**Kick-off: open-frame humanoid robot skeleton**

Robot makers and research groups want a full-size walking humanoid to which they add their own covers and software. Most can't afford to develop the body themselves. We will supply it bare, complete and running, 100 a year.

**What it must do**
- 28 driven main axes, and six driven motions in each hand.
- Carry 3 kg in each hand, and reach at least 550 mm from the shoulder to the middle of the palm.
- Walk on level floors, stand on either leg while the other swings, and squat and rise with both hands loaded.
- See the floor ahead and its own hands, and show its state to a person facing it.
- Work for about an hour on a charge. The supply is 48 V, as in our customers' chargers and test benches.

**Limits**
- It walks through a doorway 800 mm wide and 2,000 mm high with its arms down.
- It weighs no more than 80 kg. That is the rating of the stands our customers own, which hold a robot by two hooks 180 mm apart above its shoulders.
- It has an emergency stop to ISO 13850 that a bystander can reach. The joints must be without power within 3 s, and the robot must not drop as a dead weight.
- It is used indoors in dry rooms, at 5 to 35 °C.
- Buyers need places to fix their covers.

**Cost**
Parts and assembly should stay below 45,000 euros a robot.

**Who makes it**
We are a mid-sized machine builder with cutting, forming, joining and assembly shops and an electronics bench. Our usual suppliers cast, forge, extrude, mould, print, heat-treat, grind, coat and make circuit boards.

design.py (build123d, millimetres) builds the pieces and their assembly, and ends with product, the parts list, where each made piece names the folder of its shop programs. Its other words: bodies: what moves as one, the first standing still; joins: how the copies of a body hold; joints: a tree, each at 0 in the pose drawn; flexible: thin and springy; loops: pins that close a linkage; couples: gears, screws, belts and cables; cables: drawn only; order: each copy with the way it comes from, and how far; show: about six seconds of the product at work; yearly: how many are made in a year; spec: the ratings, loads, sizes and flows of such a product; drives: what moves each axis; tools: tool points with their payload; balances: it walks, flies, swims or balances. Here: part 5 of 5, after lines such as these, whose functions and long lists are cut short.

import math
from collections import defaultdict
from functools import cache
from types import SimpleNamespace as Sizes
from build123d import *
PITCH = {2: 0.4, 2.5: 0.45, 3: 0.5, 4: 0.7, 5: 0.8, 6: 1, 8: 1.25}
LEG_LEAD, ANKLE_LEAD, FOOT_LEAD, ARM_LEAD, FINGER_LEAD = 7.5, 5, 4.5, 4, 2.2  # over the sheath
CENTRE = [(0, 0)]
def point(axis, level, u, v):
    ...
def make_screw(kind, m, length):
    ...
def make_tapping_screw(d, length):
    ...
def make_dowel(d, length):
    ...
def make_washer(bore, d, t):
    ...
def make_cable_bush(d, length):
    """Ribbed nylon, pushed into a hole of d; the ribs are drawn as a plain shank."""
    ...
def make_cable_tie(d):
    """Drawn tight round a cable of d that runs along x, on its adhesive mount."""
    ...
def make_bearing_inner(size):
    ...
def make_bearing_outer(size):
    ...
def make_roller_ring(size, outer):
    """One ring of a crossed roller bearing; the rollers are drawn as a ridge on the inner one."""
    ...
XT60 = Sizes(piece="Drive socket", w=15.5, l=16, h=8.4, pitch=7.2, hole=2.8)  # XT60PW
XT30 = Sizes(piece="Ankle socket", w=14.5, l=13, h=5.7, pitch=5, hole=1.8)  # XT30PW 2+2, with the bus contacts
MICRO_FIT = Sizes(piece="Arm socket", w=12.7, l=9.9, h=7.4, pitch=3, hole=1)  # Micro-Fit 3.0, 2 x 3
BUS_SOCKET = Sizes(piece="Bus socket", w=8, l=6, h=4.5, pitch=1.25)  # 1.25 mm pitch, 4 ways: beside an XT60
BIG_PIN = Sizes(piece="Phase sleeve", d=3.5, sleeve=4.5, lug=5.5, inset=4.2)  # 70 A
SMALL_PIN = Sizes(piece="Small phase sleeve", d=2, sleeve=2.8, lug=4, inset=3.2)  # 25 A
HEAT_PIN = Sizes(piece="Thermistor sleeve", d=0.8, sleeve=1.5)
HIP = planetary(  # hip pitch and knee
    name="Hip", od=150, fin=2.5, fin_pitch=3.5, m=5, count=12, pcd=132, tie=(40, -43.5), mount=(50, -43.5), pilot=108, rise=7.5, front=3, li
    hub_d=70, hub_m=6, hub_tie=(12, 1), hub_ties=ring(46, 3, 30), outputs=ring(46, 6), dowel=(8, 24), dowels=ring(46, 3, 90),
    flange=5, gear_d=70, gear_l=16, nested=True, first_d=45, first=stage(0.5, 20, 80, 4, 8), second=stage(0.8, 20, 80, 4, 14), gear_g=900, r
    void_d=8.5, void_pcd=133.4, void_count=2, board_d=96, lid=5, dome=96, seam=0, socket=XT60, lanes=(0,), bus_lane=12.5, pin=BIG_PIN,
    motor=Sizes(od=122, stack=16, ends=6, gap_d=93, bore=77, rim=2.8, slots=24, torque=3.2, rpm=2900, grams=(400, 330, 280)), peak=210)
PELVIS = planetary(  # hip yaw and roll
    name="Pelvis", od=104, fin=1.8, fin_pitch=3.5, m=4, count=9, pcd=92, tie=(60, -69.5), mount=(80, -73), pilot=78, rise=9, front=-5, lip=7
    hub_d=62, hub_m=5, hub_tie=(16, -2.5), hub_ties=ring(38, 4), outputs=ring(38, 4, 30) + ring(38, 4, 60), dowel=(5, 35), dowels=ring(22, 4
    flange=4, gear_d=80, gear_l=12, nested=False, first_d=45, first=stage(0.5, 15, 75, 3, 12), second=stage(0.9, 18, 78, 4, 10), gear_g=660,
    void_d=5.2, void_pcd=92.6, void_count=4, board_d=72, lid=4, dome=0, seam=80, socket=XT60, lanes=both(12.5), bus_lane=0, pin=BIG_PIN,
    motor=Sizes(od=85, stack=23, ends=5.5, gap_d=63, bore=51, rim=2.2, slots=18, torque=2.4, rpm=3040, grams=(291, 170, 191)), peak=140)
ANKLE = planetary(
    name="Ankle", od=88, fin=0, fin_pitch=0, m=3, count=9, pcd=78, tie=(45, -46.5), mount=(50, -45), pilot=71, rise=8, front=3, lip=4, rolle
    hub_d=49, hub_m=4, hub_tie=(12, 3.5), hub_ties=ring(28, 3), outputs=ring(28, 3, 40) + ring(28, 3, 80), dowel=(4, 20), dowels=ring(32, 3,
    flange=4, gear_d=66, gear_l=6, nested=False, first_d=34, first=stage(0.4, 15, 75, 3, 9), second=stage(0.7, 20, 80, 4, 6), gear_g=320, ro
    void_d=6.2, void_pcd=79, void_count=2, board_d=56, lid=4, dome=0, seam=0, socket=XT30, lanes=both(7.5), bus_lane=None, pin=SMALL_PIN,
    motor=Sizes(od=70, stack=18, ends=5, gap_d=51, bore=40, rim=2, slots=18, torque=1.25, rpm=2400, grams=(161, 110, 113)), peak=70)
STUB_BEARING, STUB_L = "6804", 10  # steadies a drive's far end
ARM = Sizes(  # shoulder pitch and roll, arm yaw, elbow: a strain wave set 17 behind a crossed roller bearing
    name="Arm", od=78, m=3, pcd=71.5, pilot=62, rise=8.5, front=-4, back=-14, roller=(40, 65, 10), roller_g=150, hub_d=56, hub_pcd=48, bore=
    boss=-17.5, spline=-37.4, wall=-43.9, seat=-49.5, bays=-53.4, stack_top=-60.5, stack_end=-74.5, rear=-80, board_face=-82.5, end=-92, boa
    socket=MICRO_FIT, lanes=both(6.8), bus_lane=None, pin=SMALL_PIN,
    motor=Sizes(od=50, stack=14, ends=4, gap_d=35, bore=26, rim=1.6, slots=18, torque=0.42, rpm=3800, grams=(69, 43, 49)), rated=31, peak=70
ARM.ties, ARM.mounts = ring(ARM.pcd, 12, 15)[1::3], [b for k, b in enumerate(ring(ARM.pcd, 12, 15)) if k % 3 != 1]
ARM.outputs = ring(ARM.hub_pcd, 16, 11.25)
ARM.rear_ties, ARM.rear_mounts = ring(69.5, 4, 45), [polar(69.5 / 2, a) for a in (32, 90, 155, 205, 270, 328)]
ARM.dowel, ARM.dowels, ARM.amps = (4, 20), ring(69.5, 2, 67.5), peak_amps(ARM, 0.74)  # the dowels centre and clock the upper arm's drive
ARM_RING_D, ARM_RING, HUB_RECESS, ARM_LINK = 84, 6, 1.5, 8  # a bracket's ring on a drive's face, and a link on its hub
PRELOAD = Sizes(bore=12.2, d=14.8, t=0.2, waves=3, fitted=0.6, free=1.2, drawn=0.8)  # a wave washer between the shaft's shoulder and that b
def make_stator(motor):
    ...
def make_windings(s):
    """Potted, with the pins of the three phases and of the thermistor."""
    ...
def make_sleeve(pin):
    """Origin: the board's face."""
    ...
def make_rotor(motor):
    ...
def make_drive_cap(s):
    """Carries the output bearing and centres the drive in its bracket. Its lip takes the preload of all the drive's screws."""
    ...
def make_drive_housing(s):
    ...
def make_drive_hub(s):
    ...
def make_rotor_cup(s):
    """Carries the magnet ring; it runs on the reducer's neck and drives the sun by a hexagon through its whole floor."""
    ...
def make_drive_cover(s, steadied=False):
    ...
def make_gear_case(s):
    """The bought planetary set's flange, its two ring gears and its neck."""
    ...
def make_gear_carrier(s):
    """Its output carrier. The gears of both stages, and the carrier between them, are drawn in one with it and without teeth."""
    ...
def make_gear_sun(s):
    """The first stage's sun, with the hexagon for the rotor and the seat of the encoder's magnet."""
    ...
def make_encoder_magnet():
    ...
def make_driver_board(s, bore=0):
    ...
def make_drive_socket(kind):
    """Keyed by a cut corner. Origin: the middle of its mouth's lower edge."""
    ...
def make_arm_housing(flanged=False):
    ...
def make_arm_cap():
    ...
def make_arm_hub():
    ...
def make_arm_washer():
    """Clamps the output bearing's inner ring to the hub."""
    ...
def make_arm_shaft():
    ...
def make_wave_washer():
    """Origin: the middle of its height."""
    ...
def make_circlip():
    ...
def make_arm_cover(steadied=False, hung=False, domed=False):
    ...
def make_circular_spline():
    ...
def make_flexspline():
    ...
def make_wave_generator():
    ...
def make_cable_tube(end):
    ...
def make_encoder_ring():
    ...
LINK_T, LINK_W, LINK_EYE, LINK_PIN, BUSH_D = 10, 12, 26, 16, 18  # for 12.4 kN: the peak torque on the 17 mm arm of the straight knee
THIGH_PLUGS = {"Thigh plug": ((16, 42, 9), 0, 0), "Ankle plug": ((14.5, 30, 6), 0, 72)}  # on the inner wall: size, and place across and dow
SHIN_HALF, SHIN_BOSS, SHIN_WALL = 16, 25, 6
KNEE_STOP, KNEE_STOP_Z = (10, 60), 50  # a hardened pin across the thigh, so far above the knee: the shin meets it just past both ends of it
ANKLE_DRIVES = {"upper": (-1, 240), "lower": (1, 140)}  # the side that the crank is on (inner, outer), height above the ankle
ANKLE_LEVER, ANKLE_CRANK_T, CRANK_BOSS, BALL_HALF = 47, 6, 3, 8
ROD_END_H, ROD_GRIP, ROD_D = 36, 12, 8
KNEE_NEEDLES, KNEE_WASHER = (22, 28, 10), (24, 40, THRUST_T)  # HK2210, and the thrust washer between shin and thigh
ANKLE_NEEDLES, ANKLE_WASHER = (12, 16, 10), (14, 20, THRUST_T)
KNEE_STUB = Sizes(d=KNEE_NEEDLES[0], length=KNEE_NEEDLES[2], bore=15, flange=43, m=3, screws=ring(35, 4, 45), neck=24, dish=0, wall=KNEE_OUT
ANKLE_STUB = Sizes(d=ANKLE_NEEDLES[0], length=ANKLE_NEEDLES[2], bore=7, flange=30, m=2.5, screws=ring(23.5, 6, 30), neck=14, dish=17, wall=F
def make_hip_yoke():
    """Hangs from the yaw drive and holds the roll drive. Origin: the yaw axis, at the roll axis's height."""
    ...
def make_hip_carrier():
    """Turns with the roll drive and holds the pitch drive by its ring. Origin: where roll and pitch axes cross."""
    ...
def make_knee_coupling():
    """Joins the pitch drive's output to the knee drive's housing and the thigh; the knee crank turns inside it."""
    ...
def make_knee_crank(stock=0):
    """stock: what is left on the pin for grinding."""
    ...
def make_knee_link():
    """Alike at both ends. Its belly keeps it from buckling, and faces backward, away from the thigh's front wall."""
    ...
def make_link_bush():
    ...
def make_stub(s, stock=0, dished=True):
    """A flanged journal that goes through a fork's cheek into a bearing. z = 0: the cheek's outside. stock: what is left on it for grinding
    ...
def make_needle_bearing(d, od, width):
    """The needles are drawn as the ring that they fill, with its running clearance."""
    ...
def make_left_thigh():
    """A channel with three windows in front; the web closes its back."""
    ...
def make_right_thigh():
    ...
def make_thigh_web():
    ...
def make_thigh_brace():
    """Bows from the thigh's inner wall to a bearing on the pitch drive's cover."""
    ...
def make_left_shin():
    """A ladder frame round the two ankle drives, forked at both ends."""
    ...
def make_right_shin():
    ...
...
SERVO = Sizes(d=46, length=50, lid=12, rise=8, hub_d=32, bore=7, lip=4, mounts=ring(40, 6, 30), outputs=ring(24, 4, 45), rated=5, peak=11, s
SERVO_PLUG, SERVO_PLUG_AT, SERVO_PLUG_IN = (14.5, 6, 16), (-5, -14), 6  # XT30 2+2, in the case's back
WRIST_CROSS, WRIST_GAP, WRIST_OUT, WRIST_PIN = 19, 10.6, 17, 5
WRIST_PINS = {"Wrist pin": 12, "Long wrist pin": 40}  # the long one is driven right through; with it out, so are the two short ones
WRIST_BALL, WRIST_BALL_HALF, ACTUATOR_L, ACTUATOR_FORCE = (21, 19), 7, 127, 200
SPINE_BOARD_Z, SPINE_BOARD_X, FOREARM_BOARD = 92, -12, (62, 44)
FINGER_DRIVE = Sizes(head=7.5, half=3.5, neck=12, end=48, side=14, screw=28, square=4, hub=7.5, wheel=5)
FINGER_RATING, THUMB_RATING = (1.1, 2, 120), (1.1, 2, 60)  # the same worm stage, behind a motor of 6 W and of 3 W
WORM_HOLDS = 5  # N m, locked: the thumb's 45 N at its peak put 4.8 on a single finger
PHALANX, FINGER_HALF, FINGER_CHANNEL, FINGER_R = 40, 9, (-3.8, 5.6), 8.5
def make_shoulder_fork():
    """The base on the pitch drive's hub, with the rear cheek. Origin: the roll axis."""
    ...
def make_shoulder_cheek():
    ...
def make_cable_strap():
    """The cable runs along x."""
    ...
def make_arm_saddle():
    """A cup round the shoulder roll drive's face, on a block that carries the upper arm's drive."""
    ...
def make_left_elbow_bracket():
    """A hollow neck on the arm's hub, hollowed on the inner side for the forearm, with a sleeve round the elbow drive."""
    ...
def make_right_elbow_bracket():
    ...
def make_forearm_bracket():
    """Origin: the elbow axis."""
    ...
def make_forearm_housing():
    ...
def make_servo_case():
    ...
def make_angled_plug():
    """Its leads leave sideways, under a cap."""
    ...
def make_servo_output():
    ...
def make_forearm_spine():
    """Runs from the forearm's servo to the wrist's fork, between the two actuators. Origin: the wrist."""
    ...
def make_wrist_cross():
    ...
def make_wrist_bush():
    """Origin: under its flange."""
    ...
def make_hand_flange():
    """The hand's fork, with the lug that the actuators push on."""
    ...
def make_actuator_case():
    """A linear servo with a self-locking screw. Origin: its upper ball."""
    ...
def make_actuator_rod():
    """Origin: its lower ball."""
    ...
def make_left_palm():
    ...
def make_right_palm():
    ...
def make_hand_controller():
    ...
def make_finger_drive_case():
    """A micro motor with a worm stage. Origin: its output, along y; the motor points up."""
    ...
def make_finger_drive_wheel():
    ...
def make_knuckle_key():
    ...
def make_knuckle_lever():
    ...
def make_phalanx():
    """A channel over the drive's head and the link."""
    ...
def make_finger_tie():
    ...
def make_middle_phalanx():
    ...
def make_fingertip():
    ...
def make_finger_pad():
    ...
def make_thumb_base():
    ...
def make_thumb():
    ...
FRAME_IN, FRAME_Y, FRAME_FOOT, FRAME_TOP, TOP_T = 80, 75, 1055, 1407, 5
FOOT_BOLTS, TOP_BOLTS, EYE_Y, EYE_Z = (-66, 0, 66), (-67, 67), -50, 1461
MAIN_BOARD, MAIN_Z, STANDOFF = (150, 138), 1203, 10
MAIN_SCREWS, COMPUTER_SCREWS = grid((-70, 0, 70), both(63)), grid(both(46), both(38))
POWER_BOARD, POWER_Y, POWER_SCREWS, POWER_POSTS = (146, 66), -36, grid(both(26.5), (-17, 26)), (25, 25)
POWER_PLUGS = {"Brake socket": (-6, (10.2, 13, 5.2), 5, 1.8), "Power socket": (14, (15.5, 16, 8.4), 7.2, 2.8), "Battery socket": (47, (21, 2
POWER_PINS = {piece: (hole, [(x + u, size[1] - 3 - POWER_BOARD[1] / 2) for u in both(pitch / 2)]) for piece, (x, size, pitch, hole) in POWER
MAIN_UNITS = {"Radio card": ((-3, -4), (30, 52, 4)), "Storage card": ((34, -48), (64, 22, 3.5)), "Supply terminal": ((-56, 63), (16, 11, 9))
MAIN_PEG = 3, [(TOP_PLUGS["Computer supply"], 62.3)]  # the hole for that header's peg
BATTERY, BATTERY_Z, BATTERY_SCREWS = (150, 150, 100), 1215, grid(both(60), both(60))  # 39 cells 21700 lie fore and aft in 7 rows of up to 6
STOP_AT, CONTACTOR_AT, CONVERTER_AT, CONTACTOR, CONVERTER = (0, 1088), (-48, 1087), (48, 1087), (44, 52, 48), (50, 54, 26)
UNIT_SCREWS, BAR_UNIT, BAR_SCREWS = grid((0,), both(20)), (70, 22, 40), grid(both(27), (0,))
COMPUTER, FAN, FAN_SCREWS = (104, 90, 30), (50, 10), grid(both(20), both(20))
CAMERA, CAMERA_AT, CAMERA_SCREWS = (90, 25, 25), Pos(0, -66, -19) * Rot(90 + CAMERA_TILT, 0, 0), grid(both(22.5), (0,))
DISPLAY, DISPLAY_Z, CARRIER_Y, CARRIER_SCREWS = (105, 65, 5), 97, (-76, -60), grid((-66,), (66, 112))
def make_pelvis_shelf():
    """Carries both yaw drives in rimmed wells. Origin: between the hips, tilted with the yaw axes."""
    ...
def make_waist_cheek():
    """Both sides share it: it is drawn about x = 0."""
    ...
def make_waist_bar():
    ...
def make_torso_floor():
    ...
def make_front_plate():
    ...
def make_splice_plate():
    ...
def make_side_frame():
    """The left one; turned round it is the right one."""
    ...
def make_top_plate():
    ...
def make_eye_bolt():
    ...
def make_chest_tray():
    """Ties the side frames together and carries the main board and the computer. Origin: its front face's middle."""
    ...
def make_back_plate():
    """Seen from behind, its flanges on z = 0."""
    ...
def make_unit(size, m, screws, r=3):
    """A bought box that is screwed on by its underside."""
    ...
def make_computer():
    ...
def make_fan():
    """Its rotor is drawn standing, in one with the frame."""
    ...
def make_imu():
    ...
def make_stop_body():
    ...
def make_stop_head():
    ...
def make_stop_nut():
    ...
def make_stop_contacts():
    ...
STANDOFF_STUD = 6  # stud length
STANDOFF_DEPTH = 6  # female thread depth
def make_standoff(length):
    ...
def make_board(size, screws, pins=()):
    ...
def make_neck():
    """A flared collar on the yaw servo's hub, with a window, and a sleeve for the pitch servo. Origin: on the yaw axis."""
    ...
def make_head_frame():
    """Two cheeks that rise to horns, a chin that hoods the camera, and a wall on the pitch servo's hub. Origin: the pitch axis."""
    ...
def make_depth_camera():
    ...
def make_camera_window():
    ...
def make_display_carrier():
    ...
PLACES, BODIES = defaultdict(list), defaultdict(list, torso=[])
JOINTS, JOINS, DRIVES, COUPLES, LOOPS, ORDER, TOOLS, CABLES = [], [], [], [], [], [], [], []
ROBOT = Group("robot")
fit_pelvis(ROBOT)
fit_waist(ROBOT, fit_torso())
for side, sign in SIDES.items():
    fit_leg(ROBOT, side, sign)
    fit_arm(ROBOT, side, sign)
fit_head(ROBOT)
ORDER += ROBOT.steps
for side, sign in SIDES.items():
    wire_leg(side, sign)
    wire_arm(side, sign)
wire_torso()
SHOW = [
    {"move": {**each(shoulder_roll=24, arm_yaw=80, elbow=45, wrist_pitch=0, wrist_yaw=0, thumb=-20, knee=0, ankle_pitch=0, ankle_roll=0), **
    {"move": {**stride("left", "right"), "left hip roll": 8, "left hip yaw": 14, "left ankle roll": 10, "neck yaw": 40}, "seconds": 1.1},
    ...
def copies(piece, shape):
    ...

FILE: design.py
if __name__ == "__main__":
    assembly = Compound(children=[
        *copies("Hip drive cap", make_drive_cap(HIP)),  # Hip drive cap
        *copies("Hip drive housing", make_drive_housing(HIP)),  # Hip drive housing
        *copies("Hip drive hub", make_drive_hub(HIP)),  # Hip drive hub
        *copies("Hip drive cover", make_drive_cover(HIP)),  # Hip drive cover
        *copies("Hip rotor cup", make_rotor_cup(HIP)),  # Hip rotor cup
        *copies("Hip gear case", make_gear_case(HIP)),  # Hip gear case
        *copies("Hip gear carrier", make_gear_carrier(HIP)),  # Hip gear carrier
        *copies("Hip gear sun", make_gear_sun(HIP)),  # Hip gear sun
        *copies("Pelvis drive cap", make_drive_cap(PELVIS)),  # Pelvis drive cap
        *copies("Pelvis drive housing", make_drive_housing(PELVIS)),  # Pelvis drive housing
        *copies("Pelvis drive hub", make_drive_hub(PELVIS)),  # Pelvis drive hub
        *copies("Pelvis drive cover", make_drive_cover(PELVIS)),  # Pelvis drive cover
        *copies("Pelvis rotor cup", make_rotor_cup(PELVIS)),  # Pelvis rotor cup
        *copies("Pelvis gear case", make_gear_case(PELVIS)),  # Pelvis gear case
        *copies("Pelvis gear carrier", make_gear_carrier(PELVIS)),  # Pelvis gear carrier
        *copies("Pelvis gear sun", make_gear_sun(PELVIS)),  # Pelvis gear sun
        *copies("Ankle drive cap", make_drive_cap(ANKLE)),  # Ankle drive cap
        *copies("Ankle drive housing", make_drive_housing(ANKLE)),  # Ankle drive housing
        *copies("Ankle drive hub", make_drive_hub(ANKLE)),  # Ankle drive hub
        *copies("Ankle drive cover", make_drive_cover(ANKLE)),  # Ankle drive cover
        *copies("Ankle rotor cup", make_rotor_cup(ANKLE)),  # Ankle rotor cup
        *copies("Ankle gear case", make_gear_case(ANKLE)),  # Ankle gear case
        *copies("Ankle gear carrier", make_gear_carrier(ANKLE)),  # Ankle gear carrier
        *copies("Ankle gear sun", make_gear_sun(ANKLE)),  # Ankle gear sun
        *copies("Pitch drive cover", make_drive_cover(HIP, steadied=True)),  # Pitch drive cover
        *copies("Hip stator", make_stator(HIP.motor)),  # Hip stator
        *copies("Hip windings", make_windings(HIP)),  # Hip windings
        *copies("Hip rotor", make_rotor(HIP.motor)),  # Hip rotor
        *copies("Hip roller inner", make_roller_ring(HIP.roller, outer=False)),  # Hip roller inner
        *copies("Hip roller outer", make_roller_ring(HIP.roller, outer=True)),  # Hip roller outer
        *copies("Pelvis stator", make_stator(PELVIS.motor)),  # Pelvis stator
        *copies("Pelvis windings", make_windings(PELVIS)),  # Pelvis windings
        *copies("Pelvis rotor", make_rotor(PELVIS.motor)),  # Pelvis rotor
        *copies("Pelvis roller inner", make_roller_ring(PELVIS.roller, outer=False)),  # Pelvis roller inner
        *copies("Pelvis roller outer", make_roller_ring(PELVIS.roller, outer=True)),  # Pelvis roller outer
        *copies("Ankle stator", make_stator(ANKLE.motor)),  # Ankle stator
        *copies("Ankle windings", make_windings(ANKLE)),  # Ankle windings
        *copies("Ankle rotor", make_rotor(ANKLE.motor)),  # Ankle rotor
        *copies("Ankle roller inner", make_roller_ring(ANKLE.roller, outer=False)),  # Ankle roller inner
        *copies("Ankle roller outer", make_roller_ring(ANKLE.roller, outer=True)),  # Ankle roller outer
        *copies("Arm stator", make_stator(ARM.motor)),  # Arm stator
        *copies("Arm windings", make_windings(ARM)),  # Arm windings
        *copies("Arm rotor", make_rotor(ARM.motor)),  # Arm rotor
        *copies("Arm roller inner", make_roller_ring(ARM.roller, outer=False)),  # Arm roller inner
        *copies("Arm roller outer", make_roller_ring(ARM.roller, outer=True)),  # Arm roller outer
        *copies("Encoder magnet", make_encoder_magnet()),  # Encoder magnet
        *copies("Encoder ring", make_encoder_ring()),  # Encoder ring
        *copies("Hip driver board", make_driver_board(HIP)),  # Hip driver board
        *copies("Pelvis driver board", make_driver_board(PELVIS)),  # Pelvis driver board
        *copies("Ankle driver board", make_driver_board(ANKLE)),  # Ankle driver board
        *copies("Arm driver board", make_driver_board(ARM, bore=16)),  # Arm driver board
        *copies("Drive socket", make_drive_socket(XT60)),  # Drive socket
        *copies("Ankle socket", make_drive_socket(XT30)),  # Ankle socket
        *copies("Arm socket", make_drive_socket(MICRO_FIT)),  # Arm socket
        *copies("Bus socket", make_drive_socket(BUS_SOCKET)),  # Bus socket
        *copies("Phase sleeve", make_sleeve(BIG_PIN)),  # Phase sleeve
        *copies("Small phase sleeve", make_sleeve(SMALL_PIN)),  # Small phase sleeve
        *copies("Thermistor sleeve", make_sleeve(HEAT_PIN)),  # Thermistor sleeve
        *copies("Arm drive housing", make_arm_housing()),  # Arm drive housing
        *copies("Shoulder drive housing", make_arm_housing(flanged=True)),  # Shoulder drive housing
        *copies("Arm drive cap", make_arm_cap()),  # Arm drive cap
        *copies("Arm drive hub", make_arm_hub()),  # Arm drive hub
        *copies("Arm hub washer", make_arm_washer()),  # Arm hub washer
        *copies("Arm motor shaft", make_arm_shaft()),  # Arm motor shaft
        *copies("Shoulder drive cover", make_arm_cover(domed=True)),  # Shoulder drive cover
        *copies("Arm drive cover", make_arm_cover()),  # Arm drive cover
        *copies("Roll drive cover", make_arm_cover(steadied=True)),  # Roll drive cover
        *copies("Upper arm drive cover", make_arm_cover(hung=True)),  # Upper arm drive cover
        *copies("Circular spline", make_circular_spline()),  # Circular spline
        *copies("Flexspline", make_flexspline()),  # Flexspline
        *copies("Wave generator", make_wave_generator()),  # Wave generator
        *copies("Knee bearing", make_needle_bearing(*KNEE_NEEDLES)),  # Knee bearing
        *copies("Knee washer", make_washer(*KNEE_WASHER)),  # Knee washer
        *copies("Ankle bearing", make_needle_bearing(*ANKLE_NEEDLES)),  # Ankle bearing
        *copies("Ankle washer", make_washer(*ANKLE_WASHER)),  # Ankle washer
        *copies("Shaft circlip", make_circlip()),  # Shaft circlip
        *copies("Wave washer", make_wave_washer()),  # Wave washer
        *copies("Dowel 10x60", make_dowel(*KNEE_STOP)),  # Dowel 10x60
        *copies("Dowel 8x24", make_dowel(*HIP.dowel)),  # Dowel 8x24
        *copies("Dowel 5x35", make_dowel(*PELVIS.dowel)),  # Dowel 5x35
        *copies("Dowel 4x20", make_dowel(*ANKLE.dowel)),  # Dowel 4x20
        *copies("Washer M2.5", make_washer(2.7, 6, 0.5)),  # Washer M2.5
        *copies("Washer M3", make_washer(3.2, 7, 0.5)),  # Washer M3
        *copies("Cable bush", make_cable_bush(CABLE_HOLE, 6.3)),  # Cable bush
        *copies("Small cable bush", make_cable_bush(SMALL_CABLE_HOLE, ARM_LINK)),  # Small cable bush
        *copies("Cable tie", make_cable_tie(ANKLE_LEAD)),  # Cable tie
        *copies("Small cable tie", make_cable_tie(FOOT_LEAD)),  # Small cable tie
        *copies("Load film", make_load_film()),  # Load film
        *copies("Wrist bush", make_wrist_bush()),  # Wrist bush
        *copies("Bearing 6801 inner", make_bearing_inner("6801")),  # Bearing 6801 inner
        *copies("Bearing 6801 outer", make_bearing_outer("6801")),  # Bearing 6801 outer
        *copies("Bearing 6804 inner", make_bearing_inner("6804")),  # Bearing 6804 inner
        *copies("Bearing 6804 outer", make_bearing_outer("6804")),  # Bearing 6804 outer
        *copies("Bearing 6809 inner", make_bearing_inner("6809")),  # Bearing 6809 inner
        *copies("Bearing 6809 outer", make_bearing_outer("6809")),  # Bearing 6809 outer
        *copies("Bearing 6901 inner", make_bearing_inner("6901")),  # Bearing 6901 inner
        *copies("Bearing 6901 outer", make_bearing_outer("6901")),  # Bearing 6901 outer
        *copies("Pelvis shelf", make_pelvis_shelf()),  # Pelvis shelf
        *copies("Waist cheek", make_waist_cheek()),  # Waist cheek
        *copies("Hip yoke", make_hip_yoke()),  # Hip yoke
        *copies("Hip carrier", make_hip_carrier()),  # Hip carrier
        *copies("Knee coupling", make_knee_coupling()),  # Knee coupling
        *copies("Left thigh", make_left_thigh()),  # Left thigh
        *copies("Right thigh", make_right_thigh()),  # Right thigh
        *copies("Thigh brace", make_thigh_brace()),  # Thigh brace
        *copies("Left shin", make_left_shin()),  # Left shin
        *copies("Right shin", make_right_shin()),  # Right shin
        *copies("Ankle cross", make_ankle_cross()),  # Ankle cross
        *copies("Foot fork", make_foot_fork()),  # Foot fork
        *copies("Heel post", make_heel_post()),  # Heel post
        *copies("Shoulder fork", make_shoulder_fork()),  # Shoulder fork
        *copies("Shoulder cheek", make_shoulder_cheek()),  # Shoulder cheek
        *copies("Arm saddle", make_arm_saddle()),  # Arm saddle
        *copies("Left elbow bracket", make_left_elbow_bracket()),  # Left elbow bracket
        *copies("Right elbow bracket", make_right_elbow_bracket()),  # Right elbow bracket
        *copies("Forearm bracket", make_forearm_bracket()),  # Forearm bracket
        *copies("Forearm housing", make_forearm_housing()),  # Forearm housing
        *copies("Forearm spine", make_forearm_spine()),  # Forearm spine
        *copies("Wrist cross", make_wrist_cross()),  # Wrist cross
        *copies("Hand flange", make_hand_flange()),  # Hand flange
        *copies("Foot plate", make_foot_plate()),  # Foot plate
        *copies("Sole plate", make_sole_plate()),  # Sole plate
        *copies("Torso floor", make_torso_floor()),  # Torso floor
        *copies("Side frame", make_side_frame()),  # Side frame
        *copies("Top plate", make_top_plate()),  # Top plate
        *copies("Chest tray", make_chest_tray()),  # Chest tray
        *copies("Front plate", make_front_plate()),  # Front plate
        *copies("Splice plate", make_splice_plate()),  # Splice plate
        *copies("Back plate", make_back_plate()),  # Back plate

        *copies("Thigh web", make_thigh_web()),  # Thigh web
        *copies("Waist bar", make_waist_bar()),  # Waist bar
        *copies("Knee crank", make_knee_crank()),  # Knee crank
        *copies("Knee link", make_knee_link()),  # Knee link
        *copies("Link bush", make_link_bush()),  # Link bush
        *copies("Link pin", make_dowel(LINK_PIN, 2 * SHIN_HALF)),  # Link pin
        *copies("Knee journal", make_stub(KNEE_STUB)),  # Knee journal
        *copies("Ankle journal", make_stub(ANKLE_STUB)),  # Ankle journal
        *copies("Ankle crank", make_ankle_crank()),  # Ankle crank
        *copies("Long push rod", make_push_rod(ANKLE_DRIVES["upper"][1])),  # Long push rod
        *copies("Short push rod", make_push_rod(ANKLE_DRIVES["lower"][1])),  # Short push rod
        *copies("Rod end eye", make_rod_eye()),  # Rod end eye
        *copies("Rod end ball", make_ball(19, 11, BALL_HALF, 8)),  # Rod end ball
        *copies("Jam nut", make_jam_nut()),  # Jam nut
        *copies("Sole", make_sole()),  # Sole
        *copies("Instep", make_instep()),  # Instep
        *copies("Left palm", make_left_palm()),  # Left palm
        *copies("Right palm", make_right_palm()),  # Right palm
        *copies("Phalanx", make_phalanx()),  # Phalanx
        *copies("Fingertip", make_fingertip()),  # Fingertip
        *copies("Thumb base", make_thumb_base()),  # Thumb base
        *copies("Thumb", make_thumb()),  # Thumb
        *copies("Neck", make_neck()),  # Neck
        *copies("Head frame", make_head_frame()),  # Head frame
        *copies("Display carrier", make_display_carrier()),  # Display carrier
        *copies("Foot board", make_limb_board()),  # Foot board
        *copies("Forearm board", make_limb_board(FOREARM_BOARD)),  # Forearm board
        *copies("Main board", make_board(MAIN_BOARD, MAIN_SCREWS, [MAIN_PEG])),  # Main board
        *copies("Leg power board", make_board(POWER_BOARD, POWER_SCREWS, POWER_PINS.values())),  # Leg power board
        *copies("Arm power board", make_board(POWER_BOARD, POWER_SCREWS)),  # Arm power board
        *copies("Servo case", make_servo_case()),  # Servo case
        *copies("Servo plug", make_unit(SERVO_PLUG, 0, [], 1)),  # Servo plug
        *copies("Angled servo plug", make_angled_plug()),  # Angled servo plug
        *copies("Cable strap", make_cable_strap()),  # Cable strap
        *copies("Servo output", make_servo_output()),  # Servo output
        *copies("Wrist actuator case", make_actuator_case()),  # Wrist actuator case
        *copies("Wrist actuator rod", make_actuator_rod()),  # Wrist actuator rod
        *copies("Wrist actuator ball", make_ball(11, 4.6, WRIST_BALL_HALF, 3)),  # Wrist actuator ball
        *copies("Wrist pin", make_dowel(WRIST_PIN, WRIST_PINS["Wrist pin"])),  # Wrist pin
        *copies("Long wrist pin", make_dowel(WRIST_PIN, WRIST_PINS["Long wrist pin"])),  # Long wrist pin
        *copies("Hand controller", make_hand_controller()),  # Hand controller
        *copies("Finger drive case", make_finger_drive_case()),  # Finger drive case
        *copies("Finger drive wheel", make_finger_drive_wheel()),  # Finger drive wheel
        *copies("Thumb drive case", make_finger_drive_case()),  # Thumb drive case
        *copies("Thumb drive wheel", make_finger_drive_wheel()),  # Thumb drive wheel
        *copies("Finger pad", make_finger_pad()),  # Finger pad
        *copies("Knuckle key", make_knuckle_key()),  # Knuckle key
        *copies("Knuckle lever", make_knuckle_lever()),  # Knuckle lever
        *copies("Tie pin", make_dowel(2, 8)),  # Tie pin
        *copies("Finger pin", make_dowel(3, 2 * FINGER_HALF)),  # Finger pin
        *copies("Finger tie", make_finger_tie()),  # Finger tie
        *copies("Middle phalanx", make_middle_phalanx()),  # Middle phalanx
        *copies("Inertial unit", make_imu()),  # Inertial unit
        *copies("Battery socket", make_unit(POWER_PLUGS["Battery socket"][1], 0, [], 2)),  # Battery socket
        *copies("Power socket", make_unit(POWER_PLUGS["Power socket"][1], 0, [], 2)),  # Power socket
        *copies("Brake socket", make_unit(POWER_PLUGS["Brake socket"][1], 0, [], 2)),  # Brake socket
        *copies("Computer", make_computer()),  # Computer
        *copies("Fan", make_fan()),  # Fan
        *copies("Radio card", make_unit(MAIN_UNITS["Radio card"][1], 0, [], 1)),  # Radio card
        *copies("Storage card", make_unit(MAIN_UNITS["Storage card"][1], 0, [], 1)),  # Storage card
        *copies("Supply terminal", make_unit(MAIN_UNITS["Supply terminal"][1], 0, [], 1)),  # Supply terminal
        *copies("Battery", make_unit(BATTERY, 5, BATTERY_SCREWS, 6)),  # Battery
        *copies("Contactor", make_unit(CONTACTOR, 4, UNIT_SCREWS, 10)),  # Contactor
        *copies("Converter", make_unit(CONVERTER, 4, UNIT_SCREWS)),  # Converter
        *copies("Stop relay", make_unit(BAR_UNIT, 4, BAR_SCREWS)),  # Stop relay
        *copies("Braking clamp", make_unit(BAR_UNIT, 4, BAR_SCREWS)),  # Braking clamp
        *copies("Stop button body", make_stop_body()),  # Stop button body
        *copies("Stop button nut", make_stop_nut()),  # Stop button nut
        *copies("Stop button head", make_stop_head()),  # Stop button head
        *copies("Stop button contacts", make_stop_contacts()),  # Stop button contacts
        *copies("Cable tube", make_cable_tube(ARM.end)),  # Cable tube
        *copies("Long cable tube", make_cable_tube(ARM.end - STUB_L)),  # Long cable tube
        *copies("Thigh plug", make_thigh_plug(*THIGH_PLUGS["Thigh plug"][0])),  # Thigh plug
        *copies("Ankle plug", make_thigh_plug(*THIGH_PLUGS["Ankle plug"][0])),  # Ankle plug
        *copies("Standoff M3x10", make_standoff(10)),  # Standoff M3x10
        *copies("Standoff M3x25", make_standoff(25)),  # Standoff M3x25
        *copies("Eye bolt", make_eye_bolt()),  # Eye bolt
        *copies("Depth camera", make_depth_camera()),  # Depth camera
        *copies("Camera window", make_camera_window()),  # Camera window
        *copies("Display", make_unit(DISPLAY, 0, [], 1)),  # Display
        *copies("Button screw M8x25", make_screw("Button", 8, 25)),  # Button screw M8x25
        *copies("Cap screw M2x8", make_screw("Cap", 2, 8)),  # Cap screw M2x8
        *copies("Cap screw M2.5x5", make_screw("Cap", 2.5, 5)),  # Cap screw M2.5x5
        *copies("Cap screw M2.5x6", make_screw("Cap", 2.5, 6)),  # Cap screw M2.5x6
        *copies("Cap screw M2.5x10", make_screw("Cap", 2.5, 10)),  # Cap screw M2.5x10
        *copies("Cap screw M2.5x12", make_screw("Cap", 2.5, 12)),  # Cap screw M2.5x12
        *copies("Cap screw M2.5x16", make_screw("Cap", 2.5, 16)),  # Cap screw M2.5x16
        *copies("Cap screw M3x6", make_screw("Cap", 3, 6)),  # Cap screw M3x6
        *copies("Cap screw M3x8", make_screw("Cap", 3, 8)),  # Cap screw M3x8
        *copies("Cap screw M3x12", make_screw("Cap", 3, 12)),  # Cap screw M3x12
        *copies("Cap screw M3x14", make_screw("Cap", 3, 14)),  # Cap screw M3x14
        *copies("Cap screw M3x16", make_screw("Cap", 3, 16)),  # Cap screw M3x16
        *copies("Cap screw M3x20", make_screw("Cap", 3, 20)),  # Cap screw M3x20
        *copies("Cap screw M3x40", make_screw("Cap", 3, 40)),  # Cap screw M3x40
        *copies("Cap screw M3x45", make_screw("Cap", 3, 45)),  # Cap screw M3x45
        *copies("Cap screw M3x50", make_screw("Cap", 3, 50)),  # Cap screw M3x50
        *copies("Cap screw M4x8", make_screw("Cap", 4, 8)),  # Cap screw M4x8
        *copies("Cap screw M4x12", make_screw("Cap", 4, 12)),  # Cap screw M4x12
        *copies("Cap screw M4x14", make_screw("Cap", 4, 14)),  # Cap screw M4x14
        *copies("Cap screw M4x16", make_screw("Cap", 4, 16)),  # Cap screw M4x16
        *copies("Cap screw M4x60", make_screw("Cap", 4, 60)),  # Cap screw M4x60
        *copies("Cap screw M4x80", make_screw("Cap", 4, 80)),  # Cap screw M4x80
        *copies("Cap screw M5x8", make_screw("Cap", 5, 8)),  # Cap screw M5x8
        *copies("Cap screw M5x12", make_screw("Cap", 5, 12)),  # Cap screw M5x12
        *copies("Cap screw M5x14", make_screw("Cap", 5, 14)),  # Cap screw M5x14
        *copies("Cap screw M5x16", make_screw("Cap", 5, 16)),  # Cap screw M5x16
        *copies("Cap screw M5x20", make_screw("Cap", 5, 20)),  # Cap screw M5x20
        *copies("Cap screw M5x40", make_screw("Cap", 5, 40)),  # Cap screw M5x40
        *copies("Cap screw M5x50", make_screw("Cap", 5, 50)),  # Cap screw M5x50
        *copies("Cap screw M6x12", make_screw("Cap", 6, 12)),  # Cap screw M6x12
        *copies("Cap screw M6x20", make_screw("Cap", 6, 20)),  # Cap screw M6x20
        *copies("Sunk screw M3x10", make_screw("Sunk", 3, 10)),  # Sunk screw M3x10
        *copies("Sunk screw M3x16", make_screw("Sunk", 3, 16)),  # Sunk screw M3x16
        *copies("Sunk screw M6x16", make_screw("Sunk", 6, 16)),  # Sunk screw M6x16
        *copies("Tapping screw 2.9x13", make_tapping_screw(2.9, 13)),  # Tapping screw 2.9x13
    ])

AL7075, AL6061, AL5052, STEEL, CASE_STEEL = "aluminium 7075-T6", "aluminium 6061-T6", "aluminium 5052-H32", "alloy steel 42CrMo4", "case-hardening steel 16MnCr5"
BLACK, BRIGHT, NYLON, ORANGE = "#1d1e21 anodised", "aluminium", "#26272a plastic", "#f0a030 plastic"
STRAIN_WAVE = "strain wave reducer, cup component set 17, 100 to 1, high torque, 31 N m, bore 11, output 6 x M5"
ROD_END = "female rod end M8, bore 8, wide-angle ball, 10 kN"
SERVO_NAME = "hollow servo actuator 46 with strain wave gear 100 to 1, absolute encoder and driver, 20 to 60 V, 5 N m"
ACTUATOR = "linear servo actuator with lead screw and ball ends, 12 V, 200 N, stroke 30"
FINGER_MOTOR, THUMB_MOTOR = (f"micro worm gear motor with encoder, self-locking, hardened steel wheel, 12 V {watts} W, {rating[0]} N m, holds {WORM_HOLDS} N m" for watts, rating in ((6, FINGER_RATING), (3, THUMB_RATING)))
STOP_NAME, CAMERA_NAME = "emergency stop button 16 mm, 30 mm head, twist release, 2 NC", "stereo depth camera 90 x 25 x 25, USB, 5 V 2 W"


def made(folder, material=AL7075, finish=BLACK):
    return {"folder": folder, "material": material, "finish": finish}


def bought(name, material, finish, grams, threads=()):
    return {"bought": name, "material": material, "finish": finish, "grams": grams, **({"threads": threads} if threads else {})}


def female(m, axis, start, end, spots):
    return [{"male": False, "d": m, "pitch": PITCH[m], "from": list(point(axis, start, *at)), "to": list(point(axis, end, *at))} for at in spots]


def standoff_threads(length):
    return [{"male": True, "d": 3, "pitch": PITCH[3], "from": [0, 0, -0.75], "to": [0, 0, -STANDOFF_STUD]}] + female(3, "z", length, length - STANDOFF_DEPTH, CENTRE)


def motor_name(m):
    return f"frameless torque motor {m.od} x {m.stack}, bore {m.bore}, {m.torque} N m, {m.rpm} rpm on 48 V, with thermistor and plug pins"


def reducer(s):
    return f"two-stage planetary reducer {s.gear_d}, {s.ratio} to 1, {s.peak} N m peak, greased and sealed"


def roller_name(s):
    return "crossed roller bearing {} x {} x {}, sealed".format(*s.roller)


product = {
    "name": "Open-frame humanoid robot",
    "yearly": 100,
    "pieces": {
        "Hip drive cap": made("hip_drive_cap"),
        "Hip drive housing": made("hip_drive_housing"),
        "Hip drive hub": made("hip_drive_hub"),
        "Hip drive cover": made("hip_drive_cover"),
        "Hip rotor cup": made("hip_rotor_cup", AL7075, BRIGHT),
        "Hip gear case": bought(reducer(HIP), "steel", "steel", 0.5 * HIP.gear_g),
        "Hip gear carrier": bought(reducer(HIP), "steel", "steel", 0.48 * HIP.gear_g, female(HIP.hub_m, "z", HIP.split, HIP.back - 2, HIP.hub_ties)),
        "Hip gear sun": bought(reducer(HIP), "steel", "steel", 10),
        "Pelvis drive cap": made("pelvis_drive_cap"),
        "Pelvis drive housing": made("pelvis_drive_housing"),
        "Pelvis drive hub": made("pelvis_drive_hub"),
        "Pelvis drive cover": made("pelvis_drive_cover"),
        "Pelvis rotor cup": made("pelvis_rotor_cup", AL7075, BRIGHT),
        "Pelvis gear case": bought(reducer(PELVIS), "steel", "steel", 0.5 * PELVIS.gear_g),
        "Pelvis gear carrier": bought(reducer(PELVIS), "steel", "steel", 0.48 * PELVIS.gear_g, female(PELVIS.hub_m, "z", PELVIS.split, PELVIS.back - 2, PELVIS.hub_ties)),
        "Pelvis gear sun": bought(reducer(PELVIS), "steel", "steel", 10),
        "Ankle drive cap": made("ankle_drive_cap"),
        "Ankle drive housing": made("ankle_drive_housing"),
        "Ankle drive hub": made("ankle_drive_hub"),
        "Ankle drive cover": made("ankle_drive_cover"),
        "Ankle rotor cup": made("ankle_rotor_cup", AL7075, BRIGHT),
        "Ankle gear case": bought(reducer(ANKLE), "steel", "steel", 0.5 * ANKLE.gear_g),
        "Ankle gear carrier": bought(reducer(ANKLE), "steel", "steel", 0.48 * ANKLE.gear_g, female(ANKLE.hub_m, "z", ANKLE.split, ANKLE.back - 2, ANKLE.hub_ties)),
        "Ankle gear sun": bought(reducer(ANKLE), "steel", "steel", 10),
        "Pitch drive cover": made("pitch_drive_cover"),
        "Hip stator": bought(motor_name(HIP.motor), "laminated silicon steel", "steel", HIP.motor.grams[0]),
        "Hip windings": bought(motor_name(HIP.motor), "copper, potted", "copper", HIP.motor.grams[1]),
        "Hip rotor": bought(motor_name(HIP.motor), "steel ring with neodymium magnets", "nickel", HIP.motor.grams[2]),
        "Hip roller inner": bought(roller_name(HIP), "bearing steel", "steel", HIP.roller_g / 2),
        "Hip roller outer": bought(roller_name(HIP), "bearing steel", "steel", HIP.roller_g / 2),
        "Pelvis stator": bought(motor_name(PELVIS.motor), "laminated silicon steel", "steel", PELVIS.motor.grams[0]),
        "Pelvis windings": bought(motor_name(PELVIS.motor), "copper, potted", "copper", PELVIS.motor.grams[1]),
        "Pelvis rotor": bought(motor_name(PELVIS.motor), "steel ring with neodymium magnets", "nickel", PELVIS.motor.grams[2]),
        "Pelvis roller inner": bought(roller_name(PELVIS), "bearing steel", "steel", PELVIS.roller_g / 2),
        "Pelvis roller outer": bought(roller_name(PELVIS), "bearing steel", "steel", PELVIS.roller_g / 2),
        "Ankle stator": bought(motor_name(ANKLE.motor), "laminated silicon steel", "steel", ANKLE.motor.grams[0]),
        "Ankle windings": bought(motor_name(ANKLE.motor), "copper, potted", "copper", ANKLE.motor.grams[1]),
        "Ankle rotor": bought(motor_name(ANKLE.motor), "steel ring with neodymium magnets", "nickel", ANKLE.motor.grams[2]),
        "Ankle roller inner": bought(roller_name(ANKLE), "bearing steel", "steel", ANKLE.roller_g / 2),
        "Ankle roller outer": bought(roller_name(ANKLE), "bearing steel", "steel", ANKLE.roller_g / 2),
        "Arm stator": bought(motor_name(ARM.motor), "laminated silicon steel", "steel", ARM.motor.grams[0]),
        "Arm windings": bought(motor_name(ARM.motor), "copper, potted", "copper", ARM.motor.grams[1]),
        "Arm rotor": bought(motor_name(ARM.motor), "steel ring with neodymium magnets", "nickel", ARM.motor.grams[2]),
        "Arm roller inner": bought(roller_name(ARM), "bearing steel", "steel", ARM.roller_g / 2),
        "Arm roller outer": bought(roller_name(ARM), "bearing steel", "steel", ARM.roller_g / 2),
        "Encoder magnet": {"bought": "MAGNET 10x2.5"},
        "Encoder ring": bought("encoder ring 25 x 14.5 x 3.2, two magnetic tracks on a steel hub", "ferrite", "dark grey", 5),
        "Hip driver board": made("hip_driver_board", "FR4", "green"),
        "Pelvis driver board": made("pelvis_driver_board", "FR4", "green"),
        "Ankle driver board": made("ankle_driver_board", "FR4", "green"),
        "Arm driver board": made("arm_driver_board", "FR4", "green"),
        "Drive socket": bought("XT60PW right-angle board socket, 60 A peak", "PA6", ORANGE, 4),
        "Ankle socket": bought("XT30PW 2+2 right-angle board socket, 15 A, with bus contacts", "PA6", ORANGE, 2),
        "Arm socket": bought("Micro-Fit 3.0 right-angle header, 2 x 3 ways, 10 A", "PA6", "black plastic", 1.2),
        "Bus socket": bought("latching right-angle header, 1.25 mm pitch, 4 ways", "PA6", "white plastic", 0.2),
        "Phase sleeve": bought("spring contact sleeve for a 3.5 mm pin, 70 A", "brass", "brass", 0.3),
        "Small phase sleeve": bought("spring contact sleeve for a 2 mm pin, 25 A", "brass", "brass", 0.15),
        "Thermistor sleeve": bought("spring contact sleeve for a 0.8 mm pin, gold-plated, 3 A", "brass", "brass", 0.05),
        "Arm drive housing": made("arm_drive_housing"),
        "Shoulder drive housing": made("shoulder_drive_housing"),
        "Arm drive cap": made("arm_drive_cap"),
        "Arm drive hub": made("arm_drive_hub"),
        "Arm hub washer": made("arm_hub_washer", AL7075, BRIGHT),
        "Arm motor shaft": made("arm_motor_shaft", AL7075, BRIGHT),
        "Shoulder drive cover": made("shoulder_drive_cover"),
        "Arm drive cover": made("arm_drive_cover"),
        "Roll drive cover": made("roll_drive_cover"),
        "Upper arm drive cover": made("upper_arm_drive_cover"),
        "Circular spline": bought(STRAIN_WAVE, "steel", "steel", 58),
        "Flexspline": bought(STRAIN_WAVE, "steel", "steel", 32),
        "Wave generator": bought(STRAIN_WAVE, "steel", "steel", 55),
        "Knee bearing": bought("drawn cup needle bearing HK2210, 22 x 28 x 10", "bearing steel", "steel", 13),
        "Knee washer": bought("thrust washer 24 x 40 x 1, steel-backed PTFE", "bronze", "bronze", 5),
        "Ankle bearing": bought("drawn cup needle bearing HK1210, 12 x 16 x 10", "bearing steel", "steel", 4.6),
        "Ankle washer": bought("thrust washer 14 x 20 x 1, steel-backed PTFE", "bronze", "bronze", 1.2),
        "Shaft circlip": {**bought("shaft circlip DIN 471 11 x 1, groove 10.5 x 1.1", "spring steel", "blackened spring steel", 0.4), "flexible": True},
        "Wave washer": {**bought(f"wave spring washer 12.2 x 14.8 x 0.2, free height {PRELOAD.free}, 20 N at {PRELOAD.fitted}", "spring steel", "blackened spring steel", 0.09), "flexible": True},
        "Dowel 10x60": bought("hardened dowel pin 10 m6 x 60, steel, ISO 8734", "hardened steel", "steel", 37),
        "Dowel 8x24": bought("hardened dowel pin 8 m6 x 24, steel, ISO 8734", "hardened steel", "steel", 9.47),
        "Dowel 5x35": bought("hardened dowel pin 5 m6 x 35, steel, ISO 8734", "hardened steel", "steel", 5.4),
        "Dowel 4x20": bought("hardened dowel pin 4 m6 x 20, steel, ISO 8734", "hardened steel", "steel", 1.96),
        "Washer M2.5": {"bought": "ISO7089 M2.5"},
        "Washer M3": {"bought": "ISO7089 M3"},
        "Cable bush": bought("ribbed nylon cable bush for a 13 mm hole", "PA6", "black plastic", 0.4),
        "Small cable bush": bought("ribbed nylon cable bush for a 10 mm hole", "PA6", "black plastic", 0.2),
        "Cable tie": bought("cable tie on an adhesive mount 12 x 12", "PA6", "black plastic", 0.5),
        "Small cable tie": bought("small cable tie on an adhesive mount 12 x 12", "PA6", "black plastic", 0.4),
        "Load film": bought("force-sensing film insole, four zones, 0.5 thick, 1.5 kN a zone", "PET", "black plastic", 12),
        "Wrist bush": bought("flanged plain bush 5 x 7 x 5, steel-backed PTFE", "bronze", "bronze", 0.9),
        "Bearing 6801 inner": {"bought": "BEARING 6801"},
        "Bearing 6801 outer": {"bought": "BEARING 6801"},
        "Bearing 6804 inner": {"bought": "BEARING 6804"},
        "Bearing 6804 outer": {"bought": "BEARING 6804"},
        "Bearing 6809 inner": bought("ball bearing 6809, 45 x 58 x 7, sealed", "bearing steel", "steel", 16),
        "Bearing 6809 outer": bought("ball bearing 6809, 45 x 58 x 7, sealed", "bearing steel", "steel", 24),
        "Bearing 6901 inner": {"bought": "BEARING 6901"},
        "Bearing 6901 outer": {"bought": "BEARING 6901"},
        "Pelvis shelf": made("pelvis_shelf"),
        "Waist cheek": made("waist_cheek"),
        "Hip yoke": made("hip_yoke"),
        "Hip carrier": made("hip_carrier"),
        "Knee coupling": made("knee_coupling"),
        "Left thigh": made("left_thigh"),
        "Right thigh": made("right_thigh"),
        "Thigh brace": made("thigh_brace"),
        "Left shin": made("left_shin"),
        "Right shin": made("right_shin"),
        "Ankle cross": made("ankle_cross"),
        "Foot fork": made("foot_fork"),
        "Heel post": made("heel_post"),
        "Shoulder fork": made("shoulder_fork"),
        "Shoulder cheek": made("shoulder_cheek"),
        "Arm saddle": made("arm_saddle"),
        "Left elbow bracket": made("left_elbow_bracket"),
        "Right elbow bracket": made("right_elbow_bracket"),
        "Forearm bracket": made("forearm_bracket"),
        "Forearm housing": made("forearm_housing"),
        "Forearm spine": made("forearm_spine"),
        "Wrist cross": made("wrist_cross"),
        "Hand flange": made("hand_flange"),
        "Foot plate": made("foot_plate", AL6061, BLACK),
        "Sole plate": made("sole_plate", AL5052, BLACK),
        "Torso floor": made("torso_floor", AL6061, BLACK),
        "Side frame": made("side_frame", AL6061, BLACK),
        "Top plate": made("top_plate", AL6061, BLACK),
        "Chest tray": made("chest_tray", AL6061, BLACK),
        "Front plate": made("front_plate", AL5052, BLACK),
        "Splice plate": made("splice_plate", AL5052, BLACK),
        "Back plate": made("back_plate", AL5052, BLACK),
        "Thigh web": made("thigh_web", AL5052, BLACK),
        "Waist bar": made("waist_bar", AL6061, BLACK),
        "Knee crank": made("knee_crank", STEEL, "blackened steel"),
        "Knee link": made("knee_link", STEEL, "#85878a zinc steel"),
        "Link bush": bought("wrapped bush 16 x 18 x 10, steel-backed PTFE", "bronze", "bronze", 4),
        "Link pin": bought("hardened dowel pin 16 m6 x 32, steel, ISO 8734", "hardened steel", "steel", 50),
        "Knee journal": made("knee_journal", CASE_STEEL, "blackened steel"),
        "Ankle journal": made("ankle_journal", CASE_STEEL, "blackened steel"),
        "Ankle crank": made("ankle_crank", AL7075, BRIGHT),
        "Long push rod": made("long_push_rod", "stainless steel 303", "stainless steel"),
        "Short push rod": made("short_push_rod", "stainless steel 303", "stainless steel"),
        "Rod end eye": bought(ROD_END, "steel", "zinc steel", 38, female(8, "z", -ROD_END_H, 16 - ROD_END_H, CENTRE)),
        "Rod end ball": bought(ROD_END, "bearing steel", "chrome", 18),
        "Jam nut": {"bought": "ISO4035 M8"},
        "Sole": made("sole", "rubber NR", "black rubber"),
        "Instep": made("instep", "PA12", NYLON),
        "Left palm": made("left_palm", "PA12", NYLON),
        "Right palm": made("right_palm", "PA12", NYLON),
        "Phalanx": made("phalanx", "PA12", NYLON),
        "Fingertip": made("fingertip", "PA12", NYLON),
        "Thumb base": made("thumb_base", "PA12", NYLON),
        "Thumb": made("thumb", "PA12", NYLON),
        "Neck": made("neck", "PA12", NYLON),
        "Head frame": made("head_frame", "PA12", NYLON),
        "Display carrier": made("display_carrier", "PA12", NYLON),
        "Foot board": made("foot_board", "FR4", "green"),
        "Forearm board": made("forearm_board", "FR4", "green"),
        "Main board": made("main_board", "FR4", "green"),
        "Leg power board": made("leg_power_board", "FR4", "green"),
        "Arm power board": made("arm_power_board", "FR4", "green"),
        "Servo case": bought(SERVO_NAME, "aluminium", BRIGHT, 210, female(2.5, "z", 0, -6.5, SERVO.mounts)),
        "Servo plug": bought("XT30 2+2 cable plug, 15 A, with bus contacts", "PA6", ORANGE, 2),
        "Angled servo plug": bought("XT30 2+2 right-angle cable plug, 15 A, with bus contacts, wired through", "PA6", ORANGE, 2),
        "Cable strap": bought("two-hole nylon cable saddle for a 4 to 5 mm cable", "PA6", "black plastic", 0.4),
        "Servo output": bought(SERVO_NAME, "aluminium", BLACK, 50, female(3, "z", SERVO.rise, -1, SERVO.outputs)),
        "Wrist actuator case": bought(ACTUATOR, "aluminium", "#8d9094 aluminium", 85),
        "Wrist actuator rod": bought(ACTUATOR, "steel", "stainless steel", 22),
        "Wrist actuator ball": bought(ACTUATOR, "steel", "chrome", 4),
        "Wrist pin": {"bought": "ISO2338 5x12"},
        "Long wrist pin": {"bought": "ISO2338 5x40"},
        "Hand controller": bought("six-channel micro motor controller with encoder inputs, 12 V 5 A, potted", "epoxy", "black plastic", 8),
        "Finger drive case": bought(FINGER_MOTOR, "steel", "dark grey", 26, female(2, "x", FINGER_DRIVE.side / 2, 1, [(0, FINGER_DRIVE.screw)])),
        "Finger drive wheel": bought(FINGER_MOTOR, "steel", "steel", 3),
        "Thumb drive case": bought(THUMB_MOTOR, "steel", "dark grey", 24, female(2, "x", FINGER_DRIVE.side / 2, 1, [(0, FINGER_DRIVE.screw)])),
        "Thumb drive wheel": bought(THUMB_MOTOR, "steel", "steel", 3),
        "Finger pad": made("finger_pad", "rubber NR", "black rubber"),
        "Knuckle key": bought("square key DIN 6885 B 4 x 4 x 18", "steel", "steel", 2.3),
        "Knuckle lever": made("knuckle_lever", STEEL, "blackened steel"),
        "Tie pin": {"bought": "ISO2338 2x8"},
        "Finger pin": {"bought": "ISO2338 3x18"},
        "Finger tie": made("finger_tie", STEEL, "blackened steel"),
        "Middle phalanx": made("middle_phalanx", AL6061, BRIGHT),
        "Inertial unit": bought("inertial measurement unit, 5 V 0.5 W", "aluminium", BLACK, 12),
        "Battery socket": bought("XT90PW board socket, 90 A, 120 A peak", "PA6", ORANGE, 8),
        "Power socket": bought("XT60PW board socket, 60 A peak", "PA6", ORANGE, 4),
        "Brake socket": bought("XT30PW board socket, 30 A peak", "PA6", ORANGE, 2),
        "Computer": bought("embedded computer with heat sink, drive, USB 3, display and SPI ports, 12 V 40 W", "aluminium", BLACK, 520, female(3, "z", 0, 9, COMPUTER_SCREWS) + female(3, "z", COMPUTER[2], COMPUTER[2] - 8, FAN_SCREWS)),
        "Fan": bought("four-wire PWM fan 50 x 10 with holes for M3, 12 V 1.2 W, 18 m3/h", "PBT-GF30", "black plastic", 23.5),
        "Radio card": bought("USB 2.0 radio module, 3.3 V 2 W", "glass-epoxy", "black plastic", 9),
        "Storage card": bought("USB 2.0 flash module for the logs, 3.3 V 1 W", "glass-epoxy", "dark grey plastic", 8),
        "Supply terminal": bought("plug-in terminal block, 2 poles, 10 A", "PA6", "#4fc878 plastic", 4),
        "Battery": bought("lithium-ion battery pack 13S3P, 48 V 15 Ah, 100 A, with protection, fuses, thermistor, on-off button and charging socket", "PC-ABS V0", "black plastic", 3900, female(5, "z", 0, 9, BATTERY_SCREWS)),
        "Contactor": bought("DC contactor 48 V 150 A with precharge, 48 V coil", "PA6-GF30", "black plastic", 330, female(4, "z", 0, 9, UNIT_SCREWS)),
        "Converter": bought("DC converter 20 to 60 V in, 12 V 12 A out", "aluminium", "aluminium", 190, female(4, "z", 0, 9, UNIT_SCREWS)),
        "Stop relay": bought("two-channel safety relay with radio stop receiver, one instant and one delayed contact, 20 to 60 V", "PA6", "yellow plastic", 70, female(4, "z", 0, 9, BAR_SCREWS)),
        "Braking clamp": bought("shunt regulator with its 2 ohm resistor, switches at 57 V, 1.6 kW for 1 s", "aluminium", "aluminium", 110, female(4, "z", 0, 9, BAR_SCREWS)),
        "Stop button body": bought(STOP_NAME, "pa6", "black plastic", 5, [{"male": True, "d": 16, "pitch": 1, "from": [0, 0, -9.5], "to": [0, 0, -0.5]}]),
        "Stop button nut": bought(STOP_NAME, "pa6", "grey plastic", 1.5, [{"male": False, "d": 16, "pitch": 1, "from": [0, 0, -5.9], "to": [0, 0, -2]}]),
        "Stop button head": bought(STOP_NAME, "pa6", "red plastic", 6),
        "Stop button contacts": bought(STOP_NAME, "pa6", "grey plastic", 5),
        "Cable tube": bought("stainless tube 8 x 0.4, cut to length", "stainless steel", "stainless steel", 6.8),
        "Long cable tube": bought("stainless tube 8 x 0.4, cut 10 longer", "stainless steel", "stainless steel", 7.5),
        "Thigh plug": bought("XT60 in-line coupling with bus contacts, 60 A peak", "PA6", ORANGE, 12),
        "Ankle plug": bought("XT30 2+2 in-line coupling, 15 A", "PA6", ORANGE, 4),
        "Standoff M3x10": bought("male-female hexagon standoff M3 x 10 + 6, 5.5 across flats, brass", "brass", "brass", 2.23, standoff_threads(10)),
        "Standoff M3x25": bought("male-female hexagon standoff M3 x 25 + 6, 5.5 across flats, brass", "brass", "brass", 5.58, standoff_threads(25)),
        "Eye bolt": bought("long-shank eye bolt M8 x 50, stainless A2, 140 kg", "stainless steel", "stainless steel", 46, [{"male": True, "d": 8, "pitch": 1.25, "from": [0, 0, FRAME_TOP - 14 - EYE_Z], "to": [0, 0, -35]}]),
        "Depth camera": bought(CAMERA_NAME, "aluminium", "aluminium", 68, female(3, "z", -CAMERA[2], 4 - CAMERA[2], CAMERA_SCREWS)),
        "Camera window": bought(CAMERA_NAME, "glass", "black plastic", 4),
        "Display": bought("4.5 inch colour display module, 5 V 1.5 W", "glass", "#17335c plastic", 70),
        **{name: {"bought": f"{standard} {name.split()[-1]}"} for kind, standard in (("Cap", "ISO4762"), ("Sunk", "ISO10642"), ("Button", "ISO7380"), ("Tapping", "TAPPING")) for name in PLACES if name.startswith(f"{kind} screw")},
    },
    "bodies": dict(BODIES),
    "joins": JOINS,
    "joints": JOINTS,
    "loops": LOOPS,
    "couples": COUPLES,
    "drives": DRIVES,
    "tools": TOOLS,
    # 48 V (39 to 54.6), 100 A peak: from the battery's fused main outlet through the contactor to the XT90 of the leg power board, in 10 mm2. No two supply plugs there are alike.
    #   The battery's button and charging socket lie in the side frame's window. Braking energy goes back into the battery; when it is full or cut off, the braking clamp takes it from 57 V.
    # 48 V, 5 A: its second, fused outlet feeds the converter and the stop relay. The stop button's two contacts, or the radio stop, trip the relay:
    #   its instant contact tells the computer, which kneels the robot and lowers its arms; its delayed contact opens the contactor 2 s later and cuts every drive. The computer stays on.
    #   No joint has a brake: without supply the drivers short their motors, and the robot sinks damped. It is parked on its eye bolts.
    # 12 V, 12 A: from the converter to the main board, for the computer and its fan. The main board makes 5 V for the inertial unit and 3.3 V for its cards.
    #   Camera and display hang on the computer's own ports, by ready-made leads that pass behind the neck: the top plate's window of 48 x 20 takes their plugs.
    # Leg power board: six XT60 outlets fused at 30 A, with leads of 2 x 4 mm2: on each side the knee (by the thigh plug), the hip pitch, and hip yaw with hip roll.
    #   Peak torque takes 57 A in the windings of a knee or hip pitch and 31 A in a pelvis drive's; the drivers hold what they draw from a lead to 40 A, for 2 s.
    # Arm power board, fed through a 30 A fuse: on each side an XT30 outlet fused at 15 A for both ankle drives (13 A each in the windings) and the foot board, 2 x 1.5 mm2 all the way,
    #   and one fused at 10 A for the arm's chain (shoulder pitch, roll, arm yaw, elbow at 8 A each in the windings, forearm servo, forearm board), 2 x 0.75 mm2 in PTFE.
    #   A fifth, fused at 3 A, feeds both neck servos by way of the main board. The foot board (1 A) and the forearm board (4 A) have fuses of their own behind their plugs.
    # The forearm board makes 12 V 5 A three times: for each wrist actuator and for the hand controller, which has a six-core lead to each digit's motor and encoder (4.5 A with all six at their peak).
    # Seven CAN buses (hips and knee, ankles, arm on each side; neck). A pair runs in the same sheath as its rail, out and back where leads branch; the sheath's split at the plugs is left out
    # The leads through the arms' tubes and the servos are threaded with bare crimp contacts; the housings click on afterwards, and come off with the extraction tool.
    #   A servo's plug is soldered on beforehand, and its leads are threaded from there. The forearm servo's is plugged in before the bracket goes on, and the chain runs on from it to the forearm board.
    # Each made drive has its driver board, with the winding's thermistor and an encoder that counts the rotor's turns while the robot is off, so every joint knows its angle at once:
    #   the planetary drives (9 turns at most) by a magnetic counter that needs no supply, the arm drives by one that the arm power board's coin cell keeps awake through a fifth core.
    # The harness is tied down at shoulder, thigh and shin; its other ties are left out
    "cables": CABLES,
    "order": ORDER,
    "balances": True,
    "show": SHOW,
    "spec": {"grams": 60000, "volts": 48},  # the mass is an estimate
}
